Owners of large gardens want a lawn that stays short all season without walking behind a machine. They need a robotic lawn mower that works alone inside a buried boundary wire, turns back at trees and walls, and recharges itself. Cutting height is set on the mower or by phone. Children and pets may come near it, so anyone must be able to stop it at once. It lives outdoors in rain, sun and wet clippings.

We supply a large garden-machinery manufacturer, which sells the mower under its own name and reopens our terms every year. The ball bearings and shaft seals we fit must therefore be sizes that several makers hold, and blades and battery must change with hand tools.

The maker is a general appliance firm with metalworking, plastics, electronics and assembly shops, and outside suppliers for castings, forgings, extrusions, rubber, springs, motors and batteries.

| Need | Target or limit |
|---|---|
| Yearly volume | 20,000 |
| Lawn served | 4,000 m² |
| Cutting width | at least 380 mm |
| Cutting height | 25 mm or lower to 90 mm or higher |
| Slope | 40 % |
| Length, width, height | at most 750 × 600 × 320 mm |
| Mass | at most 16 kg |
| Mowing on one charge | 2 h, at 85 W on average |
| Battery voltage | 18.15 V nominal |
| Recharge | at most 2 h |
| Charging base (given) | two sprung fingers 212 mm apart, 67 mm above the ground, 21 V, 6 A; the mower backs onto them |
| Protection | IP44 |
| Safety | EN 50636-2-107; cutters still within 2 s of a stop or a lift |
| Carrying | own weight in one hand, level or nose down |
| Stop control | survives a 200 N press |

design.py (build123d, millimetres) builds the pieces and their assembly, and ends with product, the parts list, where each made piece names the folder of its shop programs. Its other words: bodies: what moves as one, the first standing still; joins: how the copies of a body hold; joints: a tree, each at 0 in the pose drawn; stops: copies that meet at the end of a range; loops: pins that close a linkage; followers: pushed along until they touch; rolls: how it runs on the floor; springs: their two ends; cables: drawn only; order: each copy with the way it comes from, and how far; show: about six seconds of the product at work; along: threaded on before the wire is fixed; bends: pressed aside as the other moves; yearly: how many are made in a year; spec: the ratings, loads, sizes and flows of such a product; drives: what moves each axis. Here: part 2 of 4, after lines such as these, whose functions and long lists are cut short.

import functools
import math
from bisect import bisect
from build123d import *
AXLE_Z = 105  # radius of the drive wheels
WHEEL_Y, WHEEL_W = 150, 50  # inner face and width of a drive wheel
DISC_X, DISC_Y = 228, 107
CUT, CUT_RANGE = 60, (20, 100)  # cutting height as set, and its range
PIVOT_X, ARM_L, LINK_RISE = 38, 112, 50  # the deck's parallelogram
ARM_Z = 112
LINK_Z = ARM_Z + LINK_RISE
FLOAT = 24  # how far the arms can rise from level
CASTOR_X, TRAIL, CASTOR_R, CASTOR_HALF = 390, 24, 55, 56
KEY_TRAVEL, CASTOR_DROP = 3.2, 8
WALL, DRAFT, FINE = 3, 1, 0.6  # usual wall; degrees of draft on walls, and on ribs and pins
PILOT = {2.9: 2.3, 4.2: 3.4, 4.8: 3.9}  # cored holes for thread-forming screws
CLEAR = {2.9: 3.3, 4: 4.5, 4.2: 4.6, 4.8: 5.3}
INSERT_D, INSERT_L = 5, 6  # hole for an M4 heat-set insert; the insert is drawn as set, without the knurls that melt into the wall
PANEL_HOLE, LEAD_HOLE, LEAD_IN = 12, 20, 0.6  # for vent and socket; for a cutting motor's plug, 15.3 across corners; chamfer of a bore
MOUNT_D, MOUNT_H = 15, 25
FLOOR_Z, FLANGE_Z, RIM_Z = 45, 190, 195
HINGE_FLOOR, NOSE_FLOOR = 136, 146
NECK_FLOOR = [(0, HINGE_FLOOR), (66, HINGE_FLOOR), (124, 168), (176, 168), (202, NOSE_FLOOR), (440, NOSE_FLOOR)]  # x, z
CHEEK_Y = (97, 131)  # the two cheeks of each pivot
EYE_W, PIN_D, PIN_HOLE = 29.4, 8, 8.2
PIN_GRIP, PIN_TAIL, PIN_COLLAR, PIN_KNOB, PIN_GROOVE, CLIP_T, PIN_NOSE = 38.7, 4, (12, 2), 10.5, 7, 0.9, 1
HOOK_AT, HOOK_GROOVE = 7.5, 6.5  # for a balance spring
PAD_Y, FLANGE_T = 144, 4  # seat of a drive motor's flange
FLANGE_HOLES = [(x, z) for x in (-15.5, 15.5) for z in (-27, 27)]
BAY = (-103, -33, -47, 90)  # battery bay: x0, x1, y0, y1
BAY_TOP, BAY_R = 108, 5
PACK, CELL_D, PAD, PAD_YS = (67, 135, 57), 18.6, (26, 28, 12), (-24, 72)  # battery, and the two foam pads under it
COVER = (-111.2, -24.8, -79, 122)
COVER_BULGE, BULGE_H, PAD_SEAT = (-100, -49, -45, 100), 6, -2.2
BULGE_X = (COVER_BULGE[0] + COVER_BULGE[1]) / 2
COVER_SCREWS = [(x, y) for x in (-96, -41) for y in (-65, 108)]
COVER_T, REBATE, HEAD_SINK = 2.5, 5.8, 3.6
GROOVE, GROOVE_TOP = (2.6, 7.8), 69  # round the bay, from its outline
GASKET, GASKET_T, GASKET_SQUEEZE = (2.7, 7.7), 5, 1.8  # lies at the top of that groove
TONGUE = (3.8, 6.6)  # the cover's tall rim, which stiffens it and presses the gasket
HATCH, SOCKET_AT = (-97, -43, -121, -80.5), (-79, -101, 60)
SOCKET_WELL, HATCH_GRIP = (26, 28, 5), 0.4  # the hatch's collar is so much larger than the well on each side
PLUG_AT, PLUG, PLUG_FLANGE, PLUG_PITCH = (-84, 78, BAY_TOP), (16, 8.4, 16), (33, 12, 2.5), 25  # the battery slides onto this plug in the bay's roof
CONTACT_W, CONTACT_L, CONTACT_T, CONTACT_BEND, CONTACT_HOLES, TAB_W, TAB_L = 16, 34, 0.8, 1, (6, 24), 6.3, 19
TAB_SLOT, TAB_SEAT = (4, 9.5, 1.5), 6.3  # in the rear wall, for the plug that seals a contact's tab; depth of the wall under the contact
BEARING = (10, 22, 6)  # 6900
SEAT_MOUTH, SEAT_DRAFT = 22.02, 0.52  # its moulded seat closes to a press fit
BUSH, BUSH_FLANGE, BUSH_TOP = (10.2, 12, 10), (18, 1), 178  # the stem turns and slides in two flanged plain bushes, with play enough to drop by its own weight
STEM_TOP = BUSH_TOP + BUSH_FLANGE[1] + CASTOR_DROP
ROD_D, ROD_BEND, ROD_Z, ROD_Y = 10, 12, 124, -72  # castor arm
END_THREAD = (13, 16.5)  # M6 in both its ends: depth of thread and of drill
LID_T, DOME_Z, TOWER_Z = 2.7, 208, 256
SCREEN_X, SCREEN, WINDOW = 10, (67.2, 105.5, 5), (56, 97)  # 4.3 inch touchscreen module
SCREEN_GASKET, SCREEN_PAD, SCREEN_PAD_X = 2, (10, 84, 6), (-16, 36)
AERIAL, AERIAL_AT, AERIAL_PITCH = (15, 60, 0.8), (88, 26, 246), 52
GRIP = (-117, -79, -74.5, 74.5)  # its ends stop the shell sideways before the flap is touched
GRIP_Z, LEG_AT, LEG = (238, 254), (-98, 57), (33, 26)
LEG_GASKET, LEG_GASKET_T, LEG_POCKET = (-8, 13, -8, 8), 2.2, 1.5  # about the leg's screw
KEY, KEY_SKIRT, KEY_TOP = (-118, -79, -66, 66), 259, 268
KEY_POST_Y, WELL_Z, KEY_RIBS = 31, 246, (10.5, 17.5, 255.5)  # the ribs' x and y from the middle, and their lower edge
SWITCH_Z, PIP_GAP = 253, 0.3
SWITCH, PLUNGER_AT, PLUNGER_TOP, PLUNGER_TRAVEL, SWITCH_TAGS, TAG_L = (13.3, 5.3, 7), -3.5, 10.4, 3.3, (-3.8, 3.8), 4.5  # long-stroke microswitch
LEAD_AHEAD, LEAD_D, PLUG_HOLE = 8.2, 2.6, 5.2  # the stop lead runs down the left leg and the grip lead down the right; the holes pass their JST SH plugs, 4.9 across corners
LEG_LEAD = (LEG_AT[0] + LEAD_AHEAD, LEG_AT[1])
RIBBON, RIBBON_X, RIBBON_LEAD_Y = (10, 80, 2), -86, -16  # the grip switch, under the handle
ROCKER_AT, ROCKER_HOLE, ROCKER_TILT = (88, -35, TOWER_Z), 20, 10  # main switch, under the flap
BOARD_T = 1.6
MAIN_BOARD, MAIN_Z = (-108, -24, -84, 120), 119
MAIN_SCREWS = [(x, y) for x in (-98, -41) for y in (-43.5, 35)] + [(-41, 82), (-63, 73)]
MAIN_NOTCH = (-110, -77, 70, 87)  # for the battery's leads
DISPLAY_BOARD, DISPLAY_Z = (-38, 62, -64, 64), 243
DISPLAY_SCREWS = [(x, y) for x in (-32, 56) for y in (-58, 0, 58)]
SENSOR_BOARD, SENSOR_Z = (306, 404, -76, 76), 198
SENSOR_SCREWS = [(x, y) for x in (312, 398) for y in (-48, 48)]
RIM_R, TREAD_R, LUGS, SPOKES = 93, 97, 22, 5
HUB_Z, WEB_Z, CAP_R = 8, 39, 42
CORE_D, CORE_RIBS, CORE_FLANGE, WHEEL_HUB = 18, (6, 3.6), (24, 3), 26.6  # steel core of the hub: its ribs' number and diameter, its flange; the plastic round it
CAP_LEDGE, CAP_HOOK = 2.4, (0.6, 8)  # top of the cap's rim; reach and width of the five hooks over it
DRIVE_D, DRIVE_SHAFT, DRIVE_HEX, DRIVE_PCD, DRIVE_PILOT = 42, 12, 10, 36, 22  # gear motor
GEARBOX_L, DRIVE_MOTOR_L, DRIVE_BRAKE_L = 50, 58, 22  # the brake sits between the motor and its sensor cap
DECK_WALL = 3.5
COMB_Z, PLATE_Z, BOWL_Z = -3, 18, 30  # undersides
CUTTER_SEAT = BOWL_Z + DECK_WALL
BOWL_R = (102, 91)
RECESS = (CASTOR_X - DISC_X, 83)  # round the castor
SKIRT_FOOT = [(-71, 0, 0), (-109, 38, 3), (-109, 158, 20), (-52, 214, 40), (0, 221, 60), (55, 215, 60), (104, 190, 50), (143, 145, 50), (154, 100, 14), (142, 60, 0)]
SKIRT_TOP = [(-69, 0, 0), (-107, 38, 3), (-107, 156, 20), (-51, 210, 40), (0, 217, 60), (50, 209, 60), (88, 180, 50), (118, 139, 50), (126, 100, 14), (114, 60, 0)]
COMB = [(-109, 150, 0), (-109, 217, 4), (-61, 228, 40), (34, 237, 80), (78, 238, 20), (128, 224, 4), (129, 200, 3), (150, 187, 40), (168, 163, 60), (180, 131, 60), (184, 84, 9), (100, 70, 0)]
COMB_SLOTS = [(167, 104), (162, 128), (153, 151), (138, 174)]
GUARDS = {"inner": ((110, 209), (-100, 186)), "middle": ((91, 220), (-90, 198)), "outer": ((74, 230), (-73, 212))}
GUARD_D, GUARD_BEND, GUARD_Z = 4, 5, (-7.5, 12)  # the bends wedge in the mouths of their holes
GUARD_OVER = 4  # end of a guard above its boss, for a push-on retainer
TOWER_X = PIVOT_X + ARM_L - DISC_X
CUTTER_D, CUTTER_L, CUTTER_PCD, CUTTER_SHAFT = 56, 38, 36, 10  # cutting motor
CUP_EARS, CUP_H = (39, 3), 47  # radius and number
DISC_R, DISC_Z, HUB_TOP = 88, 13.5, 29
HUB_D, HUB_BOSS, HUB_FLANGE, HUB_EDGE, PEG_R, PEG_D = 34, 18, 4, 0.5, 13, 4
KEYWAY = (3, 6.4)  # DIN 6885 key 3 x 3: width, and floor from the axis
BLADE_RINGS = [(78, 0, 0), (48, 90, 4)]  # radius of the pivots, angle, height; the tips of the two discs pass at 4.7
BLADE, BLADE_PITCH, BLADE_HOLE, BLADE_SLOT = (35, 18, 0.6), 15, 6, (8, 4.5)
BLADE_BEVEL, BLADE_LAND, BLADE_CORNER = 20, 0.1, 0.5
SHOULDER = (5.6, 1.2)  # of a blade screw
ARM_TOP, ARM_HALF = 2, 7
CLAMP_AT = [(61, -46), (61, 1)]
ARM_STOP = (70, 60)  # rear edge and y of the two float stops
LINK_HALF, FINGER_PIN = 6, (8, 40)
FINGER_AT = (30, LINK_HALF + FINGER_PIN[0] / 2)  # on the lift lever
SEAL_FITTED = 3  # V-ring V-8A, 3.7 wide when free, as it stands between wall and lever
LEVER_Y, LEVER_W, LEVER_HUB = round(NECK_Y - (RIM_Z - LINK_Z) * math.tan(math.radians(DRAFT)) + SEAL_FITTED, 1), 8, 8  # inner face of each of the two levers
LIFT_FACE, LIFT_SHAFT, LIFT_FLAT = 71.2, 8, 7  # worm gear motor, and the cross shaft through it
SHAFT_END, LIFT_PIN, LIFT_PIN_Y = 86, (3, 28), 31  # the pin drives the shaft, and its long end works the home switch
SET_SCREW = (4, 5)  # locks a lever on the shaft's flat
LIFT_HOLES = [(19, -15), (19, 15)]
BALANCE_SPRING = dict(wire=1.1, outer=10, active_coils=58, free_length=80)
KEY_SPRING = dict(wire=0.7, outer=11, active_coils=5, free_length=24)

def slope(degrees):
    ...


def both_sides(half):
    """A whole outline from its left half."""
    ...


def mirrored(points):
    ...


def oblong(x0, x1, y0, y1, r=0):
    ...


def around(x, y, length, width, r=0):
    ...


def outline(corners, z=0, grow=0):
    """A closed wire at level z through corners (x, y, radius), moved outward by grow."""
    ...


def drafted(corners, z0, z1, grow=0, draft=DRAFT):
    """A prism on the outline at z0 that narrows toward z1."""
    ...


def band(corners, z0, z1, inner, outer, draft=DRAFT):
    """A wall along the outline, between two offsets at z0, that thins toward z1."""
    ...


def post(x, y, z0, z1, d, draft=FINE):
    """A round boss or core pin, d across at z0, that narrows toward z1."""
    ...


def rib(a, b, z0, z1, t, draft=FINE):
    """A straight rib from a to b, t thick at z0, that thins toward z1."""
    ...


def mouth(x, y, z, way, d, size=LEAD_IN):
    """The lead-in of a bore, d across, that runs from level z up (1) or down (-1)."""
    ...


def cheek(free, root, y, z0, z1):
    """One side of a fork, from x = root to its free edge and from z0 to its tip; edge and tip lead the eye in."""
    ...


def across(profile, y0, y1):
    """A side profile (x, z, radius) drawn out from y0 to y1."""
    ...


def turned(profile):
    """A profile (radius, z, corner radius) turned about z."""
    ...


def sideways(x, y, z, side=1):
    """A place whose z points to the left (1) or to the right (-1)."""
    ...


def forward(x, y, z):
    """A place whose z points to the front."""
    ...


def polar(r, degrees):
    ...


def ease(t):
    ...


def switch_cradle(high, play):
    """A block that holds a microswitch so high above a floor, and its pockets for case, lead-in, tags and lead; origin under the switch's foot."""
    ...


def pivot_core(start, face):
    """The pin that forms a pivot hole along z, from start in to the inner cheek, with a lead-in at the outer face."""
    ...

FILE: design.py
def make_handle():
    (floor, rim), x, sole, key_stop = GRIP_Z, LEG_AT[0], DOME_Z + LEG_POCKET + LID_T, KEY_TOP - LID_T - KEY_TRAVEL
    legs = [around(x, y, *LEG, 5) for x, y in mirrored([LEG_AT])]
    with BuildPart() as handle:
        add(drafted(oblong(*GRIP, 8), rim, floor, 0, 2))
        fillet(handle.edges().group_by(Axis.Z)[0], 1.2)
        add([drafted(leg, floor, DOME_Z) for leg in legs])
        add([drafted(oblong(*GRIP, 8), rim, floor + WALL, -LID_T, 2), *[drafted(leg, floor + WALL, sole, -LID_T) for leg in legs]], mode=Mode.SUBTRACT)
        add([post(x, y, DOME_Z + 2, DOME_Z + 19.5, 10) for _, y in mirrored([LEG_AT])] + [post(x, y, floor + 1, WELL_Z + WALL, 18) for y in (KEY_POST_Y, -KEY_POST_Y)])
        # the key bottoms on the two cups round its springs, so that a press on either end still moves its middle by half the travel
        add([post(x, y, WELL_Z + WALL, key_stop, 16.6) - post(x, y, key_stop, WELL_Z + WALL, KEY_SPRING["outer"] + 1.3) for y in (KEY_POST_Y, -KEY_POST_Y)])
        cradle, pockets = switch_cradle(SWITCH_Z - floor - WALL, 0.2)
        add(SWITCH_AT * cradle)
        holes = [*[SWITCH_AT * pocket for pocket in pockets], post(RIBBON_X, RIBBON_LEAD_Y, floor, floor + WALL, PLUG_HOLE, 0)]
        for _, y in mirrored([LEG_AT]):  # pocket for the gasket, blind screw hole, lead hole and drain
            holes += [Pos(x, y) * drafted(oblong(*LEG_GASKET, 2), DOME_Z, DOME_Z + LEG_POCKET, 0.2), post(x, y, DOME_Z, DOME_Z + 17, PILOT[4.8] + 0.1), post(LEG_LEAD[0], y, DOME_Z, sole, PLUG_HOLE, 0),
                      drafted(around(x - LEG[0] / 2 + 2, y, 8, 4), DOME_Z, sole + 3)]
        for y in (KEY_POST_Y, -KEY_POST_Y):
            holes += [post(x, y, floor, WELL_Z, 13), post(x, y, WELL_Z, WELL_Z + WALL, 8.5, 0)]
        add(holes, mode=Mode.SUBTRACT)
    return handle.part


def make_leg_gasket():
    """Seals the handle's screw and the lead beside it; the foam stretches over the lead's plug."""
    with BuildPart() as gasket:
        with BuildSketch():
            add(Face(outline(oblong(*LEG_GASKET, 2))))
            Circle(CLEAR[4.8] / 2, mode=Mode.SUBTRACT)
            with Locations((LEAD_AHEAD, 0)):
                Circle(LEAD_D / 2, mode=Mode.SUBTRACT)
        extrude(amount=LEG_GASKET_T)
    return gasket.part


def make_stop_key():
    skirt, ceiling, x, (u, v, foot) = KEY_SKIRT, KEY_TOP - LID_T, LEG_AT[0], KEY_RIBS
    with BuildPart() as key:
        add(drafted(oblong(*KEY, 9), skirt, KEY_TOP, 0, 4))
        fillet(key.edges().group_by(Axis.Z)[-1], 4)
        add(drafted(oblong(*KEY, 9), skirt, ceiling, -LID_T, 6), mode=Mode.SUBTRACT)
        add([post(x, y, ceiling, WELL_Z, 8.2, 0.5) for y in (KEY_POST_Y, -KEY_POST_Y)] + [post(x, 0, ceiling, SWITCH_Z + PLUNGER_TOP + PIP_GAP, 4.6)])  # guide posts, and the pip over the switch
        for way in (1, -1):  # ribs, deepest between the posts
            add([rib((x + way * u, -reach), (x + way * u, reach), ceiling + 0.5, z, 1.8) for reach, z in ((KEY[3] - 2, skirt + 0.3), (KEY_POST_Y + 12, foot))])
            add(rib((x - u, way * v), (x + u, way * v), ceiling + 0.5, foot + 1, 1.8))
        add([post(x, y, WELL_Z, ceiling, PILOT[4.2]) for y in (KEY_POST_Y, -KEY_POST_Y)], mode=Mode.SUBTRACT)
    return key.part


def make_battery_cover():
    tray = COVER_T - BULGE_H
    with BuildPart() as cover:
        add([drafted(oblong(*COVER, 6), COVER_T, 0, -0.5), drafted(oblong(*COVER_BULGE, 8), 0, -BULGE_H, 0, 25)])
        add(drafted(oblong(*COVER_BULGE, 8), COVER_T, tray, -1.6, 25), mode=Mode.SUBTRACT)
        # rim, ribs, seats of the pads, and cups that sink the screw heads
        within = drafted(oblong(*COVER, 6), 1, GROOVE_TOP, 0, 0) + drafted(oblong(*COVER_BULGE, 8), COVER_T, tray - 1, -0.8, 25)
        add(band(oblong(*BAY, BAY_R), tray - 0.4, GROOVE_TOP - FLOOR_Z - GASKET_T + GASKET_SQUEEZE, *TONGUE, FINE) & within)
        add([rib((BULGE_X + u, COVER_BULGE[2] + 2.6), (BULGE_X + u, COVER_BULGE[3] - 2.6), tray - 0.4, 5.2, 2.2) for u in (-16, 16)])
        add([drafted(around(BULGE_X, y, *PAD[:2], 4), tray, PAD_SEAT, 0.5) for y in PAD_YS] + [post(x, y, COVER_T, REBATE, 13) for x, y in COVER_SCREWS])
        add([hole for x, y in COVER_SCREWS for hole in (post(x, y, 0, HEAD_SINK, 8.8), post(x, y, HEAD_SINK, REBATE, CLEAR[4.2] + 0.1))], mode=Mode.SUBTRACT)
    return cover.part


def make_cover_gasket():
    with BuildPart() as gasket:
        with BuildSketch():
            add(Face(outline(oblong(*BAY, BAY_R), 0, GASKET[1]), [outline(oblong(*BAY, BAY_R), 0, GASKET[0])]))
        extrude(amount=GASKET_T)
    return gasket.part


def foam_pad(length, width, thickness):
    with BuildPart() as pad:
        with BuildSketch():
            RectangleRounded(length, width, 4)
        extrude(amount=thickness)
    return pad.part


def make_battery_pad():
    return foam_pad(*PAD)


def make_screen_pad():
    return foam_pad(*SCREEN_PAD)


def make_screen_gasket():
    with BuildPart() as gasket:
        with BuildSketch():
            RectangleRounded(*SCREEN[:2], 1)
            RectangleRounded(WINDOW[0] + 1, WINDOW[1] + 1, 2, mode=Mode.SUBTRACT)
        extrude(amount=SCREEN_GASKET)
    return gasket.part


def make_hatch():
    """A soft bung, whose collar sticks in the socket's well."""
    well, top = around(*SOCKET_AT[:2], *SOCKET_WELL), COVER_T + 7
    with BuildPart() as hatch:
        add([drafted(oblong(*HATCH, 4), COVER_T, 0, -0.4), drafted(well, COVER_T, top, HATCH_GRIP), drafted(well, top, top + 1.2, HATCH_GRIP - 7 * slope(DRAFT), 35)])
        add([drafted(well, top + 1.2, COVER_T, -2.2), *[drafted(around(BULGE_X + 4 + u, HATCH[2] + 11, 4.5, 5, 1), 0, 1.2, 0, 10) for u in (-3.5, 3.5)]], mode=Mode.SUBTRACT)  # hollow of the collar, and two nail nicks
    return hatch.part


def make_contact():
    """Charging contact: the strip lies on z = 0, its 6.3 mm push-on tab is bent down at the far end."""
    t, r = CONTACT_T, CONTACT_BEND
    with BuildPart() as contact:
        with BuildSketch():
            add(Face(outline(oblong(0, CONTACT_L - 4, -CONTACT_W / 2, CONTACT_W / 2, 2))))
            with Locations(*[(u, 0) for u in CONTACT_HOLES]):
                Circle(CLEAR[2.9] / 2, mode=Mode.SUBTRACT)
        extrude(amount=t)
        add(across([(CONTACT_L - 5, 0), (CONTACT_L - t, 0, r), (CONTACT_L - t, -TAB_L), (CONTACT_L, -TAB_L), (CONTACT_L, t, r + t), (CONTACT_L - 5, t)], -TAB_W / 2, TAB_W / 2))
    return contact.part


def make_contact_seal():
    """Origin under its flange."""
    with BuildPart() as seal:
        add([drafted(around(0, 0, *TAB_SLOT), 0, 1.5, 1), drafted(around(0, 0, *TAB_SLOT), 0, -3.6, 0.2), drafted(around(0, 0, *TAB_SLOT), -3.6, -4.6, 0.2 - 3.6 * slope(DRAFT), 30)])
        add(drafted(around(0, 0, CONTACT_T - 0.06, TAB_W - 0.2), 1.5, -4.6, 0, FINE), mode=Mode.SUBTRACT)
    return seal.part


def board(size, screws, notch=None):
    with BuildPart() as bare:
        with BuildSketch():
            add(Face(outline(oblong(*size, 3))))
            if notch:
                add(Face(outline(oblong(notch[0] - 3, *notch[1:], 3))), mode=Mode.SUBTRACT)
            with Locations(*screws):
                Circle(1.6, mode=Mode.SUBTRACT)
        extrude(amount=BOARD_T)
    return bare.part


def make_main_board():
    return board(MAIN_BOARD, MAIN_SCREWS, MAIN_NOTCH)


def make_display_board():
    return board(DISPLAY_BOARD, DISPLAY_SCREWS)


def make_sensor_board():
    return board(SENSOR_BOARD, SENSOR_SCREWS)


# ---------------------------------------------------------------- wheels
def make_motor_flange():
    with BuildPart() as flange:
        add(drafted(both_sides([(-26, 12, 12), (-19, 33, 5), (19, 33, 5), (26, 12, 12)]), 0, FLANGE_T))
        add(post(0, 0, FLANGE_T, FLANGE_T + 6, 28))
        add([post(0, 0, 0, 2.1, DRIVE_PILOT + 0.2, 0), post(0, 0, 2.1, FLANGE_T - 1, DRIVE_PILOT - 3, 0), post(0, 0, FLANGE_T - 1, FLANGE_T + 6, DRIVE_PILOT, 0), *[post(x, y, FLANGE_T, 0, CLEAR[4.2] + 0.1) for x, y in FLANGE_HOLES]], mode=Mode.SUBTRACT)
        chamfer(flange.edges().group_by(Axis.Z)[-1].sort_by(SortBy.RADIUS)[0], 0.5)
        with PolarLocations(DRIVE_PCD / 2, 4):
            add(post(0, 0, FLANGE_T, 0, CLEAR[4] + 0.1), mode=Mode.SUBTRACT)
    return flange.part


WHEEL_SHOULDER = WHEEL_W - 2
WHEEL_BARREL = [(RIM_R, 4), (RIM_R - 0.8, WHEEL_SHOULDER)]  # under the tyre


def make_wheel_core():
    """Moulded into the wheel. It takes the gear motor's 10 mm hexagon over its whole length, and the screw clamps it to the shaft's shoulder."""
    (ribs, d), (flange, thick) = CORE_RIBS, CORE_FLANGE
    with BuildPart() as core:
        with BuildSketch(Plane.XY.offset(HUB_Z)) as section:
            Circle(CORE_D / 2)
            with PolarLocations(CORE_D / 2, ribs):
                Circle(d / 2)
            fillet(section.vertices().filter_by(lambda v: abs(math.hypot(v.X, v.Y) - CORE_D / 2) < 0.01), 0.8)
        extrude(amount=WEB_Z - HUB_Z)
        add(post(0, 0, HUB_Z, HUB_Z + thick, flange, 0))
        with BuildSketch():
            RegularPolygon((DRIVE_HEX + 0.05) / 2, 6, major_radius=False)
        extrude(amount=WEB_Z, mode=Mode.SUBTRACT)
    return core.part


def make_wheel():
    under, face, end = WEB_Z - WALL, WHEEL_SHOULDER, HUB_Z + CORE_FLANGE[1]
    spoke = [(CAP_R + 1.5, -10), (76, -15), (76, 15), (CAP_R + 1.5, 10)]
    hollow = [(CAP_R + 4.5, -7.5), (76, -12), (76, 12), (CAP_R + 4.5, 7.5)]
    (reach, wide), ledge = CAP_HOOK, WEB_Z + CAP_LEDGE + 0.2
    hook = [(CAP_R - reach, ledge), (CAP_R + 1, ledge), (CAP_R + 1, ledge + 2.9), (CAP_R + 0.3, ledge + 2.9), (CAP_R - reach + 0.02, ledge + 0.9)]
    with BuildPart() as wheel:
        add(turned([(0, under), (68.5, under), (75, face - WALL), (RIM_R - 3.7, face - WALL), (RIM_R - WALL, 4), *WHEEL_BARREL, (73.4, face), (67, WEB_Z), (0, WEB_Z)]))
        add(turned([(CAP_R, WEB_Z), (CAP_R + 2.8, WEB_Z), (CAP_R + 2.6, face - 1), (CAP_R + 0.1, face - 1)]))  # seat of the cap
        with PolarLocations(0, SPOKES, 18):
            add(drafted(spoke, WEB_Z, face - 2, 0, 12) & post(0, 0, WEB_Z, face, 138, -35.5))
            add(drafted(hollow, under, face - 2 - WALL + 0.3, 0, 10) & post(0, 0, under, face, 2 * 68), mode=Mode.SUBTRACT)
            # a hook for the cap, and the window that the core reaches it through
            add(across(hook, -wide / 2, wide / 2))
            add(drafted(oblong(CAP_R - 3, CAP_R + 0.4, -wide / 2 - 1, wide / 2 + 1), under, ledge), mode=Mode.SUBTRACT)
        add(post(0, 0, under, end, WHEEL_HUB))
        with PolarLocations(0, SPOKES, 18 + 180 / SPOKES):
            add(rib((8, 0), (RIM_R - 2, 0), face - 1, HUB_Z, 2.9) & across([(0, end + 1), (15, end + 1), (45, 22), (RIM_R, 22), (RIM_R, face - 1.5), (74.2, face - 1.5), (67.8, WEB_Z - 1.5), (0, WEB_Z - 1.5)], -2, 2))
        add([make_wheel_core(), post(0, 0, HUB_Z, WEB_Z, DRIVE_SHAFT + 1, 0)], mode=Mode.SUBTRACT)
    return wheel.part


def make_tyre():
    mid = WHEEL_W / 2
    tip = math.sqrt(AXLE_Z ** 2 - 2.5 ** 2)
    lug = [(TREAD_R - 2, -4.4), (tip, -3.2, 0.8), (tip, 3.2, 0.8), (TREAD_R - 2, 4.4)]
    with BuildPart() as tyre:
        add(turned([*WHEEL_BARREL, (TREAD_R - 0.5, WHEEL_SHOULDER), (TREAD_R, mid + 3.5), (AXLE_Z - 3.2, mid + 3), (AXLE_Z - 3, mid), (AXLE_Z - 3.2, mid - 3), (TREAD_R, mid - 3.5), (TREAD_R - 0.5, 4)]))
        for start, end in ((90, WHEEL_W), (90 + 180 / LUGS, 0)):  # two staggered rows
            with PolarLocations(0, LUGS, start):
                add(drafted(lug, mid, end, 0, 0.8))
    return tyre.part


def make_hub_cap():
    """Origin on the wheel's web."""
    r = CAP_R - 0.8
    with BuildPart() as cap:
        add(turned([(0, 8.4), (8, 8.4), (r - 2.6, 6.6), (r - 2.2, 0), (r + 0.1, 0), (r + 0.7, 1.8), (r + 0.7, CAP_LEDGE), (r, CAP_LEDGE), (r - 0.2, 8.8, 1.5), (18, 10.8, 150), (0, 10.8)]))
    return cap.part


def make_castor_shell():
    """Half of the castor wheel; two are welded face to face."""
    r, end, deep = CASTOR_R, CASTOR_HALF, BEARING[2]
    outer = [(r, 0), (r - 0.4, 12, 2), (40, 17, 22), (25, 40, 30), (21, end, 4), (SEAT_MOUTH / 2, end)]
    inner = [(SEAT_MOUTH / 2 - deep * slope(SEAT_DRAFT), end - deep), (9.5, end - deep), (9.4, end - deep - WALL), (13.6, end - deep - WALL), (13.8, end - WALL), (18.6, end - WALL, 1), (22.1, 39, 33), (38.1, 14.5, 25), (r - 3.3, 9.8), (r - WALL, 0)]
    with BuildPart() as shell:
        add(turned(outer + inner))
        with PolarLocations(0, 3, 30):  # ribs that locate the other half
            add([rib((r - 8, 0), (r - 3.2, 0), 12.2, -3, 2.2), rib((r - 4, 0), (r - 1.5, 0), 10.5, 0.5, 1.6)])
    return shell.part


CASTOR_PATH = [(0, 0, STEM_TOP), (0, 0, ROD_Z), (-TRAIL, ROD_Y, ROD_Z), (-TRAIL, ROD_Y, CASTOR_R), (-TRAIL, CASTOR_HALF - 0.2, CASTOR_R)]
CROSS_PIN = 2.5  # from a bush or bearing to the middle of the 3 mm pin that it stands on


def bent(points, d, radius):
    with BuildPart() as rod:
        with BuildLine() as path:
            FilletPolyline(*points, radius=radius)
        with BuildSketch(Plane(points[0], z_dir=Vector(points[1]) - Vector(points[0]))):
            Circle(d / 2)
        sweep(path=path.line)
    return rod.part


def castor_pin_places():
    """The stem's pin lies across the way of travel, on the neutral axis when the wheel strikes a kerb."""
    return [Location(Plane((0, 0, NOSE_FLOOR - BUSH_FLANGE[1] - CROSS_PIN), z_dir=(0, 1, 0))), Location(Plane((-TRAIL, -CASTOR_HALF - CROSS_PIN, CASTOR_R), z_dir=(1, 0, 0)))]


def make_castor_arm():
    thread, drilled = END_THREAD
    with BuildPart() as arm:
        add(bent(CASTOR_PATH, ROD_D, ROD_BEND))
        with Locations(*castor_pin_places()):
            Cylinder(1.5, 2 * ROD_D, mode=Mode.SUBTRACT)
        with Locations(Pos(CASTOR_PATH[0]), sideways(*CASTOR_PATH[-1])):
            add(turned([(0, 0), (3, 0), (3, -thread), (2.5, -thread), (2.5, 1.5 - drilled), (0, -drilled)]), mode=Mode.SUBTRACT)
    return arm.part


# ---------------------------------------------------------------- deck
def cup_ears():
    return [polar(CUP_EARS[0], 90 + k * 360 / CUP_EARS[1]) for k in range(CUP_EARS[1])]


def castor_recess(wall):
    x, r = RECESS
    return drafted(both_sides([(x - r, r, r - 0.5), (x + 60, r)]), COMB_Z, BOWL_Z, wall, -2)


def deck_body(wall):
    """Skirt, plate and bowl, less the wall: the deck's outside, or its room."""
    top, lean = PLATE_Z + DECK_WALL - wall, (BOWL_R[0] - BOWL_R[1]) / (BOWL_Z - PLATE_Z)
    foot, head = both_sides(SKIRT_FOOT), both_sides(SKIRT_TOP)
    if wall:  # the front of the skirt slopes, so that its wall lies wider in plan
        foot, head = [[(x - shift * ease(x / 120), y, r) for x, y, r in ring] for ring, shift in ((foot, 1.4), (head, -1.6))]
    hat = Solid.make_loft([outline(foot, COMB_Z, -wall), outline(head, top, -wall)], ruled=True)
    grow = (DECK_WALL - wall) * (math.hypot(1, lean) - lean)
    bowls = [post(0, y, top, CUTTER_SEAT - wall, 2 * (BOWL_R[0] + grow), math.degrees(math.atan(lean))) for y in (DISC_Y, -DISC_Y)]
    return hat.fuse(*bowls) - castor_recess(wall)


@functools.cache
def deck_plain():
    """The deck as the two halves of its mould form it."""
    seat, high = CUTTER_SEAT, LINK_Z - CUT + 10
    x, r = RECESS
    with BuildPart() as left:
        add(drafted(COMB, COMB_Z, COMB_Z + DECK_WALL))
        add(castor_recess(0), mode=Mode.SUBTRACT)
        add([post(*end, COMB_Z + DECK_WALL, GUARD_Z[1], 9) for ends in GUARDS.values() for end in ends])
        # tower with the two front pivots
        add([cheek(TOWER_X - 10.5, TOWER_X + 15, y, PLATE_Z + 1, high) for y in CHEEK_Y] + [rib((TOWER_X + 15, CHEEK_Y[0]), (TOWER_X + 15, CHEEK_Y[1]), seat - 1, high - 6, 3.4, 0.52)])
        add([drafted(around(x, y, 20, 6.5, 3), COMB_Z, COMB_Z + DECK_WALL + 0.5, 0, 2) for x, y in COMB_SLOTS], mode=Mode.SUBTRACT)
        with Locations((0, DISC_Y)):  # ribs round the motor
            add([rib(polar(46, angle), polar(BOWL_R[1] - 2, angle), seat - 1, seat + 4, 2.6) for angle in range(-120, 150, 30)] + [turned([(45, seat), (47.6, seat), (47.5, seat + 4.5), (45.1, seat + 4.5)])])
    with BuildPart() as deck:
        add([deck_body(0), left.part, left.part.mirror(Plane.XZ)])
        add(deck_body(DECK_WALL), mode=Mode.SUBTRACT)
        add(drafted(oblong(-125, -58, -141, 141), COMB_Z - 1, 10, 0, 12), mode=Mode.SUBTRACT)  # the clippings leave at the rear
        add(rib((-66, 0), (x - r - 2, 0), PLATE_Z + 1, PLATE_Z - 6, 2.2))
        with Locations((0, DISC_Y), (0, -DISC_Y)):
            add(turned([(23.8, BOWL_Z), (26.2, BOWL_Z), (26, 20.5), (24, 20.5)]))  # labyrinth round the hub
            add(post(0, 0, BOWL_Z, seat, 20.2, 0), mode=Mode.SUBTRACT)
            with PolarLocations(CUTTER_PCD / 2, 4, 45):
                add(post(0, 0, BOWL_Z, seat, CLEAR[4], 0), mode=Mode.SUBTRACT)
        add([post(u, side * (DISC_Y + v), BOWL_Z, seat, CLEAR[4.2], 0) for u, v in cup_ears() for side in (1, -1)], mode=Mode.SUBTRACT)
        add([post(x, y, COMB_Z, GUARD_Z[1], GUARD_D + 0.1, 0) for ends in GUARDS.values() for x, y in mirrored(ends)], mode=Mode.SUBTRACT)
    return deck.part


def deck_pin_holes(side):
    return [sideways(TOWER_X, 0, z - CUT, side) * pivot_core(PAD_Y, CHEEK_Y[1] + 2.25 - (z - CUT - PLATE_Z - 1) * slope(0.52)) for z in (ARM_Z, LINK_Z)]


def make_deck():
    with BuildPart() as deck:
        add(deck_plain())
        add(deck_pin_holes(1) + deck_pin_holes(-1), mode=Mode.SUBTRACT)
    return deck.part


def guard_path(which):
    (front, rear), (low, high) = GUARDS[which], GUARD_Z
    length = math.dist(front, rear)
    return [(0, 0, high + GUARD_OVER), (0, 0, low), (length, 0, low), (length, 0, high + GUARD_OVER)]


def make_inner_guard():
    return bent(guard_path("inner"), GUARD_D, GUARD_BEND)


def make_middle_guard():
    return bent(guard_path("middle"), GUARD_D, GUARD_BEND)


def make_outer_guard():
    return bent(guard_path("outer"), GUARD_D, GUARD_BEND)


def make_motor_cup():
    r = CUTTER_D / 2 + 1.5
    with BuildPart() as cup:
        add(turned([(0, CUP_H - WALL), (r - 0.5, CUP_H - WALL, 2), (r, 1.6), (r + 3.1, 1.6), (r + 3.15, 0), (r + 5.6, 0), (r + 5.5, 4), (r + 2.4, 4.2), (r + 1.9, CUP_H, 4.5), (0, CUP_H)]))
        with PolarLocations(0, CUP_EARS[1], 90):
            add([post(CUP_EARS[0], 0, 0, 12, 8.6), rib((r + 1, 0), (CUP_EARS[0] - 2, 0), 2, 11, 3)])
            add(post(CUP_EARS[0], 0, 0, 12, PILOT[4.2] + 0.1), mode=Mode.SUBTRACT)
        add(post(0, 0, CUP_H - WALL, CUP_H, LEAD_HOLE, 0), mode=Mode.SUBTRACT)
    return cup.part


HUB_L = HUB_TOP - DISC_Z - WALL


def make_disc_hub():
    with BuildPart() as hub:
        with BuildSketch(Plane.XZ):
            Polygon((CUTTER_SHAFT / 2, 0), (HUB_D / 2, 0), (HUB_D / 2, HUB_FLANGE - HUB_EDGE), (HUB_D / 2 - HUB_EDGE, HUB_FLANGE), (HUB_BOSS / 2, HUB_FLANGE), (HUB_BOSS / 2, HUB_L - HUB_EDGE),
                    (HUB_BOSS / 2 - HUB_EDGE, HUB_L), (CUTTER_SHAFT / 2, HUB_L), align=None)
        revolve(axis=Axis.Z)
        with PolarLocations(PEG_R, 2, 90):
            Cylinder(PEG_D / 2, 2 * HUB_FLANGE, mode=Mode.SUBTRACT)
        Box(KEYWAY[1], KEYWAY[0], HUB_L, align=(Align.MIN, Align.CENTER, Align.MIN), mode=Mode.SUBTRACT)
    return hub.part


def blade_places():
    """The pivots on a disc, each in the middle plane of its blade."""
    return [Rot(0, 0, angle + half) * Pos(r, 0, z) for r, angle, z in BLADE_RINGS for half in (0, 180)]


def make_disc():
    t, pad = 2.6, SHOULDER[1] / 2
    under = [(CUTTER_SHAFT / 2 + 0.05, DISC_Z), (31, DISC_Z), (34, 15.5), (39, 15.5), (62, 7.5), (80, 6.5), (DISC_R, 9)]
    over = [(DISC_R - 0.3, 9 + t), (79.6, 6.5 + t), (62.5, 7.5 + t), (39.5, 15.5 + t), (33, 15.5 + t), (30.5, DISC_Z + WALL), (CUTTER_SHAFT / 2 + 0.05, DISC_Z + WALL)]
    below = turned([(0, -5), (DISC_R - 2, -5), (DISC_R - 1, 10), (80, 7.8), (62, 8.8), (39, 16.8), (0, 16.8)])
    (outer, _, z_outer), (inner, _, z_inner) = BLADE_RINGS
    fan = [(*polar(r, a), 2) for r, a in ((41, -30), (60, -28), (60, 0), (60, 28), (41, 30), (41, 0))]
    round_pad = lambda z, grow: post(outer, 0, z, 20, 44 + 2 * grow, -8) & post(0, 0, z, 20, 2 * (DISC_R - 3 + 1.7 * grow), -3)
    with BuildPart() as disc:
        add(turned(under + over))
        with PolarLocations(0, 2):
            add(round_pad(z_outer + pad, 0) & below)
            add(round_pad(z_outer + pad + t, -t + 0.3), mode=Mode.SUBTRACT)
        with PolarLocations(0, 2, 90):
            add(drafted(fan, z_inner + pad, 20, 0, -4) & below)
            add(drafted([c[:2] for c in fan], z_inner + pad + t, 20, -t + 0.2, -4), mode=Mode.SUBTRACT)
            add(post(PEG_R, 0, DISC_Z + WALL, DISC_Z + WALL + 3.5, PEG_D - 0.1))
        with Locations(*blade_places()):
            add(post(0, 0, pad + 1, pad + 9.5, 10))
            add(post(0, 0, pad, pad + 9.5, 4.4), mode=Mode.SUBTRACT)
            add(post(0, 0, pad, pad + INSERT_L, INSERT_D, 0), mode=Mode.SUBTRACT)
    return disc.part


def make_blade():
    """Origin on the pivot, at the underside."""
    length, width, t = BLADE
    land, back = BLADE_LAND, (length - BLADE_PITCH) / 2
    run = (t - land) / slope(BLADE_BEVEL)
    with BuildPart() as blade:
        with BuildSketch(Plane.YZ.offset(-back)):
            Polygon((-width / 2, 0), (width / 2, 0), (width / 2, land), (width / 2 - run, t), (run - width / 2, t), (-width / 2, land), align=None)
        extrude(amount=length)
        with BuildSketch():
            with Locations((BLADE_PITCH / 2, 0)):
                RectangleRounded(length, width, BLADE_CORNER)
            Circle(BLADE_HOLE / 2, mode=Mode.SUBTRACT)
            with Locations((BLADE_PITCH, 0)):
                SlotOverall(*BLADE_SLOT, rotation=45, mode=Mode.SUBTRACT)
        extrude(amount=t, mode=Mode.INTERSECT)
    return blade.part


# ---------------------------------------------------------------- linkage
def cells(x0, x1, y0, y1, rows, columns, z0, z1, web=2.2):
    """A grid of pockets between ribs."""
    dx, dy = (x1 - x0 + web) / rows, (y1 - y0 + web) / columns
    return [drafted(oblong(x0 + i * dx, x0 + (i + 1) * dx - web, y0 + j * dy, y0 + (j + 1) * dy - web), z0, z1, 0, FINE) for i in range(rows) for j in range(columns)]

@functools.cache
def swing_arm_plain():
    """The swing arm as the two halves of its mould form it; they part at its top."""
    y0, y1 = (sum(CHEEK_Y) - EYE_W) / 2, (sum(CHEEK_Y) + EYE_W) / 2
    low, web, pitch = -ARM_HALF, ARM_TOP - 2.6, 19
    comb, block = (33, 86, -90, 20), (29, 68, -53, 8)
    (x0, z0), (x1, z1), (cos, sin) = *NECK_FLOOR[1:3], polar(1, FLOAT)
    rise, (stop_x, stop_y) = (z1 - z0) / (x1 - x0), ARM_STOP
    stop_top = (z0 - ARM_Z + rise * (PIVOT_X + stop_x * cos - x0) - stop_x * sin) / (cos + rise * sin)  # meets the sloping floor of the neck
    field = drafted(oblong(*comb), low, web, 0, FINE) - drafted(oblong(*block), low - 1, web + 1, 0, -FINE)
    hexagons = [drafted([(x + u, y + v) for u, v in (polar((pitch - 2) / math.sqrt(3), a) for a in range(0, 360, 60))], low, web, 0, FINE) & field
                for i in range(4) for j in range(7) for x, y in [(39 + i * pitch * 0.866 - 3.5, comb[2] + (j - 0.5 * (i % 2)) * pitch + 8)]]
    with BuildPart() as arm:
        for side in (1, -1):
            eye = oblong(-8, ARM_L + 8, side * y0, side * y1)
            add([drafted(eye, ARM_TOP, low), drafted(eye, ARM_TOP, ARM_HALF) & across([(-9, 0), (-9, 3), (-4, 8), (ARM_L + 4, 8), (ARM_L + 9, 3), (ARM_L + 9, 0)], -140, 140)])
        add([drafted(oblong(16, 33, -y0 - 2, y0 + 2), ARM_TOP, -16), drafted(oblong(85, 97, -y0 - 2, y0 + 2), ARM_TOP, low)])  # cross beams
        add([drafted(oblong(30, 88, comb[2] - 2.4, comb[3] + 2.4), ARM_TOP, low), drafted(oblong(*block), ARM_TOP, -11)])  # honeycomb web and the block under the cable clamp
        add([drafted(oblong(30, 88, 28, 66), ARM_TOP, web - 0.4), drafted(oblong(30, 88, 70, 93), ARM_TOP, low)])  # plain strap and ribbed strut
        add([drafted(oblong(stop_x, stop_x + 12, y - 1.3, y + 1.3), stop_top, ARM_TOP, 0, -FINE) for y in (stop_y, -stop_y)])
        pockets = [*[cell for h in hexagons if h for cell in h.solids() if cell.volume / cell.area > 0.6], *cells(18.6, 30.4, -y0, y0, 1, 14, -16, web), *cells(88, 94.4, -y0, y0, 1, 14, low, web), *cells(35, 83, 72.4, 90.6, 5, 2, low, web, 1.8)]
        pockets += cells(33, 54, block[2] + 2.4, block[3] - 2.4, 1, 5, -11, web) + cells(56, 65.6, block[2] + 13.6, block[3] - 13.6, 1, 3, -11, web)
        pockets += [pocket for y in (y0, -y1) for pocket in cells(7.5, ARM_L - 7.5, y + 2.8, y + EYE_W - 2.8, 7, 2, low, ARM_HALF - 2.8)]
        pockets += [post(x, y, -11, web - 0.4, 9) for x, y in CLAMP_AT] + [post(x, y, web - 0.4, ARM_TOP, CLEAR[4.2], 0) for x, y in CLAMP_AT]
        add(pockets, mode=Mode.SUBTRACT)
    return arm.part


def swing_arm_holes(side):
    return [sideways(x, 0, 0, side) * pivot_core(PAD_Y, (sum(CHEEK_Y) + EYE_W) / 2) for x in (0, ARM_L)]


def make_swing_arm():
    with BuildPart() as arm:
        add(swing_arm_plain())
        add(swing_arm_holes(1) + swing_arm_holes(-1), mode=Mode.SUBTRACT)
    return arm.part


def make_cable_clamp():
    """Holds both cutter cables down on the swing arm; origin between its screws, on the arm."""
    half = (CLAMP_AT[1][1] - CLAMP_AT[0][1]) / 2
    with BuildPart() as clamp:
        add(drafted(around(0, 0, 10, 2 * half + 10, 4.5), 4.6, 8))
        add([post(0, y, z0, z1, 8.6) for y in (-half, half) for z0, z1 in ((4.6, 0), (8, 10))])
        add([post(0, y, 0, 10, PILOT[4.2] + 0.1) for y in (-half, half)], mode=Mode.SUBTRACT)
    return clamp.part


def make_upper_link():
    """An I-beam with two eyes; z runs along the pins."""
    half = EYE_W / 2
    with BuildPart() as link:
        for way in (1, -1):
            add([post(x, 0, 0, way * half, 15.2, DRAFT) for x in (0, ARM_L)] + [drafted(oblong(4, ARM_L - 4, -LINK_HALF, LINK_HALF), 0, way * 11, 0, FINE)])
            add(cells(7.8, ARM_L - 7.8, 2.5 - LINK_HALF, LINK_HALF - 2.5, 4, 1, way * 11, way * 1.4), mode=Mode.SUBTRACT)
        add([post(x, 0, 0, way * half, PIN_HOLE - 0.05, -FINE) for x in (0, ARM_L) for way in (1, -1)], mode=Mode.SUBTRACT)
        add([mouth(x, 0, way * half, -way, PIN_HOLE + 0.2) for x in (0, ARM_L) for way in (1, -1)], mode=Mode.SUBTRACT)
    return link.part


def set_screw_place():
    """On the lever's hub, from below."""
    return Location(Plane((0, LEVER_HUB, LEVER_W / 2), z_dir=(0, 1, 0)))


@functools.cache
def lift_lever_plain():
    """The lever as it is sintered. z runs along the shaft, y down."""
    reach, drop = FINGER_AT
    with BuildPart() as lever:
        with BuildSketch() as plan:
            Circle(LEVER_HUB)
            with Locations(FINGER_AT):
                Circle(7.5)
            add(Face(outline([(0, -5), (reach + 5, -5, 10), (reach + 5, drop), (reach - 5, drop), (reach - 5, 2, 0.8), (0, 5)])))
            fillet(plan.vertices().filter_by(lambda v: min(abs(math.hypot(v.X, v.Y) - LEVER_HUB), abs(math.hypot(v.X - reach, v.Y - drop) - 7.5)) < 0.01 and -6 < v.Y < drop - 1 and v.X > 0), 1.5)
        extrude(amount=LEVER_W)
        with BuildSketch():
            Circle(LIFT_SHAFT / 2 + 0.03)
            with Locations((0, LIFT_FLAT + 0.03)):
                Rectangle(LIFT_SHAFT, LIFT_SHAFT, mode=Mode.SUBTRACT)
            with Locations(FINGER_AT):
                Circle(FINGER_PIN[0] / 2)
        extrude(amount=LEVER_W, mode=Mode.SUBTRACT)
    return lever.part


def make_lift_lever():
    """One on each end of the cross shaft; its finger stands under an upper link."""
    with BuildPart() as lever:
        add(lift_lever_plain())
        add(set_screw_place() * post(0, 0, 1, -LEVER_HUB + 1, SET_SCREW[0], 0), mode=Mode.SUBTRACT)
    return lever.part


def make_cross_shaft():
    """Lifts both sides of the deck alike. z runs along it, y down; each lever stops on the shoulder of its flat."""
    with BuildPart() as shaft:
        Cylinder(LIFT_SHAFT / 2, 2 * SHAFT_END)
        chamfer(shaft.edges().filter_by(GeomType.CIRCLE), LEAD_IN)
        with Locations(*[(0, LIFT_FLAT, side * (LEVER_Y + LEVER_W / 2)) for side in (1, -1)]):
            Box(LIFT_SHAFT, LIFT_SHAFT, LEVER_W, mode=Mode.SUBTRACT)
        with Locations(forward(0, 0, LIFT_PIN_Y)):
            Cylinder(LIFT_PIN[0] / 2, 2 * LIFT_SHAFT, mode=Mode.SUBTRACT)
    return shaft.part


def make_pivot_pin():
    """Origin under the collar. The groove in the tail takes a DIN 6799 clip 7, the one in the knob a spring's hook."""
    r, (collar, thick), end = PIN_D / 2, PIN_COLLAR, -PIN_GRIP - CLIP_T - PIN_TAIL
    groove = lambda d, z, w: [(r, z), (d / 2, z), (d / 2, z + w), (r, z + w)]
    with BuildPart() as pin:
        add(turned([(0, end), (r - PIN_NOSE, end), (r, end + 1.5 * PIN_NOSE), *groove(PIN_GROOVE, -PIN_GRIP - CLIP_T - 0.05, CLIP_T + 0.05), (r, 0), (collar / 2, 0), (collar / 2, thick), (r, thick),
                    *groove(HOOK_GROOVE, HOOK_AT - 1, 2), (r, PIN_KNOB - 0.5), (r - 0.5, PIN_KNOB), (0, PIN_KNOB)]))
    return pin.part


SPRING_SPAN = math.hypot(ARM_L, LINK_RISE)
BALANCE_FITTED = round(SPRING_SPAN - PIN_D, 1)
KEY_FITTED = KEY_TOP - LID_T - WELL_Z - WALL


def coil(spring, length):
    with BuildPart() as tube:
        with BuildSketch():
            Circle(spring["outer"] / 2)
            Circle(spring["outer"] / 2 - spring["wire"], mode=Mode.SUBTRACT)
        extrude(amount=length)
    return tube.part


def make_balance_spring():
    return coil(BALANCE_SPRING, BALANCE_FITTED)


def make_key_spring():
    return coil(KEY_SPRING, KEY_FITTED)


# ---------------------------------------------------------------- bought parts
def revolved(*profile):
    with BuildPart() as part:
        add(turned(profile))
    return part.part


def ring(bore, d, t):
    return revolved((bore / 2, 0), (d / 2, 0), (d / 2, t), (bore / 2, t))


def o_ring(bore, cord):
    with BuildPart() as seal:
        Torus((bore + cord) / 2, cord / 2)
    return seal.part


def with_socket(blank, top, across_flats, deep):
    with BuildPart() as screw:
        add(blank)
        with BuildSketch(Plane.XY.offset(top)):
            RegularPolygon(across_flats / 2, 6, major_radius=False)
        extrude(amount=-deep, mode=Mode.SUBTRACT)
    return screw.part


def tapping_screw(d, length):
    r, high = round(1.9 * d, 1) / 2, 0.83 * d
    return with_socket(turned([(0, -length), (0.1 * d, -length), (d / 2, 0.8 * d - length), (d / 2, 0), (r, 0), (r, 0.55 * high), (0.65 * r, high), (0, high)]), high, 0.65 * d, 0.5 * high)


def button_screw(d, length):
    r, high, key = {4: (3.8, 2.2, 2.5), 6: (5.25, 3.3, 4)}[d]
    return with_socket(turned([(0, -length), (0.4 * d, -length), (d / 2, 0.1 * d - length), (d / 2, 0), (r, 0), (r, 0.15 * high), (0.9 * r, 0.42 * high), (0.5 * r, high), (0, high)]), high, key, 0.6 * high)


def make_disc_screw():
    with BuildPart() as screw:
        add(turned([(0, -12), (2, -12), (2.5, -11.5), (2.5, 0), (0, 0)]))
        with BuildSketch():
            RegularPolygon(4, 6, major_radius=False)
        extrude(amount=3.5)
    return screw.part


def make_blade_screw():
    """Origin on the shoulder's seat."""
    d, long = SHOULDER
    return with_socket(turned([(0, -5.5), (1.6, -5.5), (2, -5.1), (2, 0), (d / 2, 0), (d / 2, long), (4.8, long), (4.8, long + 0.8), (3, long + 2.2), (0, long + 2.2)]), long + 2.2, 2.5, 1.6)


def make_insert():
    return revolved((2, 0), (INSERT_D / 2, 0), (INSERT_D / 2, -INSERT_L), (2, -INSERT_L))


def make_clip():
    with BuildPart() as clip:
        with BuildSketch():
            Circle(PIN_GROOVE)
            Circle(PIN_GROOVE / 2, mode=Mode.SUBTRACT)
            Polygon((0, 3.1), (-3.5, 3.1), (-8, 3.7), (-8, -3.7), (-3.5, -3.1), (0, -3.1), align=None, mode=Mode.SUBTRACT)
        extrude(amount=CLIP_T)
    return clip.part


def make_retainer():
    r = GUARD_D / 2 - 0.08
    return revolved((r, 1), (3.4, 0), (4.85, 0), (4.85, 0.25), (3.5, 0.25), (r, 1.3))


def make_set_screw():
    d, length = SET_SCREW
    return with_socket(turned([(0, -length), (0.31 * d, -length), (d / 2, 0.19 * d - length), (d / 2, 0), (0, 0)]), 0, d / 2, 1.5)


def spring_pin(d, length):
    """As it sits in its hole; origin in its middle."""
    r, end, wall = d / 2, length / 2, {3: 0.6, 8: 1.5}[d]
    with BuildPart() as pin:
        add(turned([(r - wall, -end), (r - wall / 2, -end), (r, wall - end), (r, end - wall), (r - wall / 2, end), (r - wall, end)]))
        Box(0.12 * d, d, length, align=(Align.CENTER, Align.MAX, Align.CENTER), mode=Mode.SUBTRACT)
    return pin.part


def make_inner_ring():
    return ring(BEARING[0], 13.8, BEARING[2])


def make_outer_ring():
    r, wide = BEARING[1] / 2, BEARING[2]
    return revolved((7, 0.3), (9.4, 0.3), (9.4, 0), (r - 0.3, 0), (r, 0.3), (r, wide - 0.3), (r - 0.3, wide), (9.4, wide), (9.4, wide - 0.3), (7, wide - 0.3))


def make_shaft_seal():
    r, outer = DRIVE_SHAFT / 2, DRIVE_PILOT / 2
    return revolved((outer - 0.3, 0), (outer, 0.7), (outer, 6.3), (outer - 0.3, 7), (outer - 1.4, 7), (outer - 1.4, 2), (r + 2.1, 2), (r + 2.4, 5.8), (r + 1.6, 6.6), (r, 5), (r + 1.4, 1.6), (r, 0.7), (r, 0.3), (r + 1.5, 0))


def make_stem_bush():
    """Origin under its flange."""
    (bore, d, length), (flange, t) = BUSH, BUSH_FLANGE
    return revolved((bore / 2, t - length), (d / 2 - 0.5, t - length), (d / 2, t + 0.8 - length), (d / 2, 0), (flange / 2, 0), (flange / 2, t), (bore / 2 + 0.3, t), (bore / 2, t - 0.3))


def make_v_ring():
    """From its back, with the lip bent aside by the wall that it presses on."""
    r = 0.96 * LIFT_SHAFT / 2
    return revolved((r, 0), (r + 1.6, 0), (r + 2, 1.7), (r + 0.8, 1.9), (r + 2.5, SEAL_FITTED - 0.4), (r + 2.3, SEAL_FITTED + 0.15), (r, 2.4))


def make_grommet():
    """Split, so that it goes round the lead once the plug is through; the hole squeezes it shut. Origin on the wall's outer face."""
    r, bore = LEAD_HOLE / 2, 2.5
    with BuildPart() as grommet:
        add(turned([(bore, 2), (r + 2, 2, 0.8), (r + 2, 0), (r, 0), (r, -WALL), (r + 1, -WALL), (r + 1, -WALL - 0.6), (r - 1, -WALL - 2.5), (bore, -WALL - 2.5)]))
        Box(LEAD_HOLE, 0.05, LEAD_HOLE, align=(Align.MAX, Align.CENTER, Align.CENTER), mode=Mode.SUBTRACT)
    return grommet.part


def make_vent():
    r = PANEL_HOLE / 2
    return revolved((0, 4), (r + 2, 4, 1.5), (r + 2, 0), (r, 0), (r, -WALL), (r + 0.4, -WALL), (r - 0.5, -WALL - 3), (r - 1.2, -WALL - 3), (r - 1.2, 2), (0, 2))


def make_service_socket():
    """Origin under the flange, whose face has the USB-C mouth."""
    with BuildPart() as socket:
        add(turned([(0, -14), (PANEL_HOLE / 2, -14), (PANEL_HOLE / 2, 0), (8.5, 0), (8.5, 2), (8, 2.5), (0, 2.5)]))
        with BuildSketch(Plane.XY.offset(2.5)):
            SlotOverall(8.4, 2.6)
        extrude(amount=-6.2, mode=Mode.SUBTRACT)
    return socket.part


def make_socket_nut():
    with BuildPart() as nut:
        with BuildSketch():
            RegularPolygon(7.5, 6, major_radius=False)
            Circle(PANEL_HOLE / 2, mode=Mode.SUBTRACT)
        extrude(amount=3)
    return nut.part


MOUNT_PLATE = 1.5


def make_mount_foot():
    r = MOUNT_D / 2 - 0.3
    return revolved((2, 0), (r, 0), (r, MOUNT_PLATE), (3.1, MOUNT_PLATE), (3.1, 6), (0, 6), (0, 5), (2, 5))


def make_mount_rubber():
    r, top = MOUNT_D / 2, MOUNT_H - MOUNT_PLATE
    return revolved((3.1, MOUNT_PLATE), (r, MOUNT_PLATE), (r - 1.5, MOUNT_H / 2, 30), (r, top), (0, top), (0, 6), (3.1, 6))


def make_mount_head():
    r, stud = MOUNT_D / 2 - 0.3, MOUNT_H + INSERT_L
    return revolved((0, MOUNT_H - MOUNT_PLATE), (r, MOUNT_H - MOUNT_PLATE), (r, MOUNT_H), (2, MOUNT_H), (2, stud - 0.5), (1.5, stud), (0, stud))


def make_magnet():
    return revolved((0, 0), (6, 0), (6, 4), (0, 4))


DRIVE_HOLES = [polar(DRIVE_PCD / 2, angle) for angle in range(0, 360, 90)]
DRIVE_L = GEARBOX_L + DRIVE_MOTOR_L + DRIVE_BRAKE_L
DRIVE_STEP, DRIVE_TIP = WHEEL_Y + HUB_Z - PAD_Y, WHEEL_Y + WEB_Z - PAD_Y - 0.5


def make_drive_motor():
    """Gearbox, motor, brake and Hall sensor cap; origin on the flange face."""
    r, bore = DRIVE_D / 2, DRIVE_SHAFT / 2 + 0.05
    joint = lambda z: [(r, z + 0.4), (r - 0.4, z), (r, z - 0.4)]
    with BuildPart() as motor:
        add(turned([(0, -20), (bore, -20), (bore, 2), (DRIVE_PILOT / 2 - 0.03, 2), (DRIVE_PILOT / 2 - 0.03, 0), (r, 0), *joint(-12), *joint(6 - GEARBOX_L), *joint(-GEARBOX_L), *joint(12 + DRIVE_BRAKE_L - DRIVE_L), *joint(12 - DRIVE_L),
                    (r, -DRIVE_L, 2), (0, -DRIVE_L)]))
        add([post(x, y, 0, -8, 4, 0) for x, y in DRIVE_HOLES], mode=Mode.SUBTRACT)
    return motor.part


def make_drive_shaft():
    with BuildPart() as shaft:
        add(post(0, 0, -19.9, DRIVE_STEP, DRIVE_SHAFT, 0))
        with BuildSketch(Plane.XY.offset(DRIVE_STEP)):
            RegularPolygon(DRIVE_HEX / 2, 6, major_radius=False)
        extrude(amount=DRIVE_TIP - DRIVE_STEP)
        chamfer(shaft.edges().group_by(Axis.Z)[-1], 0.6)
        add(post(0, 0, DRIVE_TIP, DRIVE_TIP - 14, 6, 0), mode=Mode.SUBTRACT)
    return shaft.part


CUTTER_HOLES = [polar(CUTTER_PCD / 2, angle) for angle in range(45, 360, 90)]
CUTTER_TIP = DISC_Z + 0.4 - CUTTER_SEAT


def make_cutting_motor():
    """Origin on the flange face; the shaft points down."""
    r = CUTTER_D / 2
    with BuildPart() as motor:
        add(turned([(0, 20), (6.05, 20), (6.05, -WALL), (10, -WALL), (10, 0), (r, 0), (r, 6), (r - 0.6, 6), (r - 0.6, CUTTER_L - 9), (r, CUTTER_L - 9), (r, CUTTER_L - 3, 2), (11, CUTTER_L - 3), (10, CUTTER_L), (0, CUTTER_L)]))
        add([post(x, y, 0, 7, 4, 0) for x, y in CUTTER_HOLES], mode=Mode.SUBTRACT)
    return motor.part


def make_cutting_shaft():
    """With its parallel key."""
    step, r = HUB_TOP - CUTTER_SEAT, CUTTER_SHAFT / 2 - 0.01
    with BuildPart() as shaft:
        add(turned([(0, 19.9), (6, 19.9), (6, step), (r, step), (r, CUTTER_TIP + 0.5), (r - 0.5, CUTTER_TIP), (2.5, CUTTER_TIP), (2.5, CUTTER_TIP + 13), (0, CUTTER_TIP + 13)]))
        with BuildSketch(Plane.YZ.offset(r - 1.8)):
            with Locations((0, step - 6)):
                SlotOverall(10, KEYWAY[0] - 0.02, rotation=90)
        extrude(amount=3)
    return shaft.part


LIFT_BOX, LIFT_MOTOR, LIFT_HUB = (-34, 24, 40, 33), (31.5, 58), 14  # gearbox: ends, width, height; motor with encoder: diameter, length; hollow output shaft


def make_lift_motor():
    """Origin on the gearbox's face, on the shaft."""
    rear, front, wide, high = LIFT_BOX
    with BuildPart() as motor:
        with BuildSketch():
            with Locations(((rear + front) / 2, 0)):
                RectangleRounded(front - rear, wide, 3)
        extrude(amount=-high)
        with BuildSketch(Plane.YZ.offset(rear)):
            with Locations((0, -high / 2)):
                Circle(LIFT_MOTOR[0] / 2)
        extrude(amount=-LIFT_MOTOR[1])
        fillet(motor.edges().group_by(Axis.X)[0], 1.5)
        add([post(0, 0, 0, -high, LIFT_HUB + 0.1, 0), *[post(x, y, 0, -7, 4, 0) for x, y in LIFT_HOLES]], mode=Mode.SUBTRACT)
    return motor.part


def make_lift_shaft():
    with BuildPart() as shaft:
        add(post(0, 0, LIFT_PIN_Y - LIFT_FACE - 4, -0.5, LIFT_HUB, 0))
        Cylinder((LIFT_SHAFT + 0.04) / 2, 2 * LIFT_FACE, mode=Mode.SUBTRACT)
        chamfer(shaft.edges().filter_by(GeomType.CIRCLE), LEAD_IN)
        with Locations(forward(0, 0, LIFT_PIN_Y - LIFT_FACE)):
            Cylinder(LIFT_PIN[0] / 2, 2 * LIFT_HUB, mode=Mode.SUBTRACT)
    return shaft.part


def make_battery():
    """Twenty 18650 cells between two holders; the free place holds the socket, with a funnel for the plug. Origin in the middle of the top."""
    (long, wide, high), step, socket = PACK, PLUG_FLANGE[2] + 5.5, (PLUG_AT[0] - PACK_AT[0], PLUG_AT[1] - PACK_AT[1])
    cells_at = [(k * (wide - CELL_D) / 6, -CELL_D / 2 - row * (high - CELL_D) / 2) for k in range(-3, 4) for row in range(3) if (k, row) != (3, 0)]
    with BuildPart() as pack:
        with BuildSketch(Plane.YZ):
            with Locations(*cells_at):
                Circle(CELL_D / 2 - 0.2)
            with Locations((0, -high / 2)):
                Rectangle(wide - 8, high - 8)
        extrude(amount=long / 2 - 5, both=True)
        with BuildSketch(Plane.YZ.offset(long / 2 - 5), Plane.YZ.offset(-long / 2)):
            with Locations((0, -high / 2)):
                RectangleRounded(wide, high, 8)
        extrude(amount=5)
        with Locations((0, wide / 2, 0)):
            Box(2 * long, 2 * CELL_D + 2, 2 * step, mode=Mode.SUBTRACT)
        chamfer(pack.edges().group_by(Axis.X)[0] + pack.edges().group_by(Axis.X)[-1], 1.5)
        add(drafted(around(*socket, long / 3, CELL_D - 2), -step, -CELL_D, 0, 0))
        add([drafted(around(*socket, *PLUG[:2], 1), -step, -PLUG[2] - 0.5, 0.15, 0), drafted(around(*socket, *PLUG[:2], 1), -step, -step - 1.8, 1.95, 45)], mode=Mode.SUBTRACT)
    return pack.part


def make_battery_plug():
    """Origin on the back of its flange; the nose points to +z."""
    with BuildPart() as plug:
        add(drafted(around(0, 0, *PLUG[:2], 1), -WALL - 2, PLUG[2], 0, 0))
        chamfer(plug.edges().group_by(Axis.Z)[-1], 0.8)
        with BuildSketch():
            RectangleRounded(*PLUG_FLANGE[:2], 4)
            with GridLocations(PLUG_PITCH, 0, 2, 1):
                Circle(CLEAR[2.9] / 2, mode=Mode.SUBTRACT)
        extrude(amount=PLUG_FLANGE[2])
    return plug.part


def make_screen():
    """Origin in the middle of the glass."""
    with BuildPart() as screen:
        Box(*SCREEN, align=(Align.CENTER, Align.CENTER, Align.MAX))
    return screen.part


def make_aerial():
    with BuildPart() as aerial:
        Box(*AERIAL, align=(Align.CENTER, Align.CENTER, Align.MAX))
        with GridLocations(0, AERIAL_PITCH, 1, 2):
            Hole(CLEAR[2.9] / 2)
    return aerial.part


def make_switch():
    """Origin under its foot."""
    with BuildPart() as case:
        Box(*SWITCH, align=(Align.CENTER, Align.CENTER, Align.MIN))
        with Locations(*[(x, 0, -TAG_L / 2) for x in SWITCH_TAGS]):
            Box(0.4, 2, TAG_L)
        add(post(PLUNGER_AT, 0, SWITCH[2], SWITCH[2] - 1.3 - PLUNGER_TRAVEL, 2.1, 0), mode=Mode.SUBTRACT)
    return case.part


def make_plunger():
    with BuildPart() as plunger:
        add(post(PLUNGER_AT, 0, SWITCH[2] - 1.2, PLUNGER_TOP, 2, 0))
        fillet(plunger.edges().group_by(Axis.Z)[-1], 0.4)
    return plunger.part


def make_grip_switch():
    """Origin on its glued back."""
    with BuildPart() as ribbon:
        Box(*RIBBON, align=(Align.CENTER, Align.CENTER, Align.MIN))
        fillet(ribbon.edges().group_by(Axis.Z)[-1], 1.2)
    return ribbon.part


ROCKER_BALL, ROCKER_DEPTH, ROCKER_TAB = 16.6, 14, (4.8, 0.8, 8)


def make_main_switch():
    """Origin under the bezel; the ridge below it snaps behind the lid."""
    r = ROCKER_HOLE / 2
    with BuildPart() as case:
        add(turned([(0, 2), (r + 1.5, 2, 1), (r + 1.5, 0), (r, 0), (r, -LID_T), (r + 0.5, -LID_T), (r - 0.3, -LID_T - 5), (r - 0.3, -ROCKER_DEPTH), (0, -ROCKER_DEPTH)]))
        Sphere(ROCKER_BALL / 2 + 0.2, mode=Mode.SUBTRACT)
        with Locations((0, 3.5, -ROCKER_DEPTH), (0, -3.5, -ROCKER_DEPTH)):
            Box(*ROCKER_TAB, align=(Align.CENTER, Align.CENTER, Align.MAX))
    return case.part


def make_rocker():
    """Switched on."""
    r = ROCKER_BALL / 2
    with BuildPart() as rocker:
        Sphere(r)
        with Locations(Rot(ROCKER_TILT, 0, 0) * Rot(0, 0, 90)):
            add(across([(-ROCKER_BALL, -r / 2), (ROCKER_BALL, -r / 2), (ROCKER_BALL, 5), (0, 2), (-ROCKER_BALL, 5)], -ROCKER_BALL, ROCKER_BALL), mode=Mode.INTERSECT)
    return rocker.part


# ---------------------------------------------------------------- where everything stands
SIDES = (1, -1)  # odd copies are on the left
PADS = [sideways(0, PAD_Y, AXLE_Z, side) for side in SIDES]
WHEELS = [sideways(0, WHEEL_Y, AXLE_Z, side) for side in SIDES]
STEM, CASTOR_HUB = Pos(CASTOR_X, 0, 0), (CASTOR_X - TRAIL, 0, CASTOR_R)
CASTOR_BEARINGS = [sideways(CASTOR_HUB[0], CASTOR_HALF - BEARING[2], CASTOR_R, side) for side in SIDES]
CASTOR_ENDS = [Pos(CASTOR_X, 0, STEM_TOP), sideways(CASTOR_HUB[0], CASTOR_HALF, CASTOR_R)]
DECK = Pos(DISC_X, 0, CUT)
CUTTERS = [DECK * Pos(0, side * DISC_Y, CUTTER_SEAT) * Rot(0, 0, 90 - 90 * side) for side in SIDES]
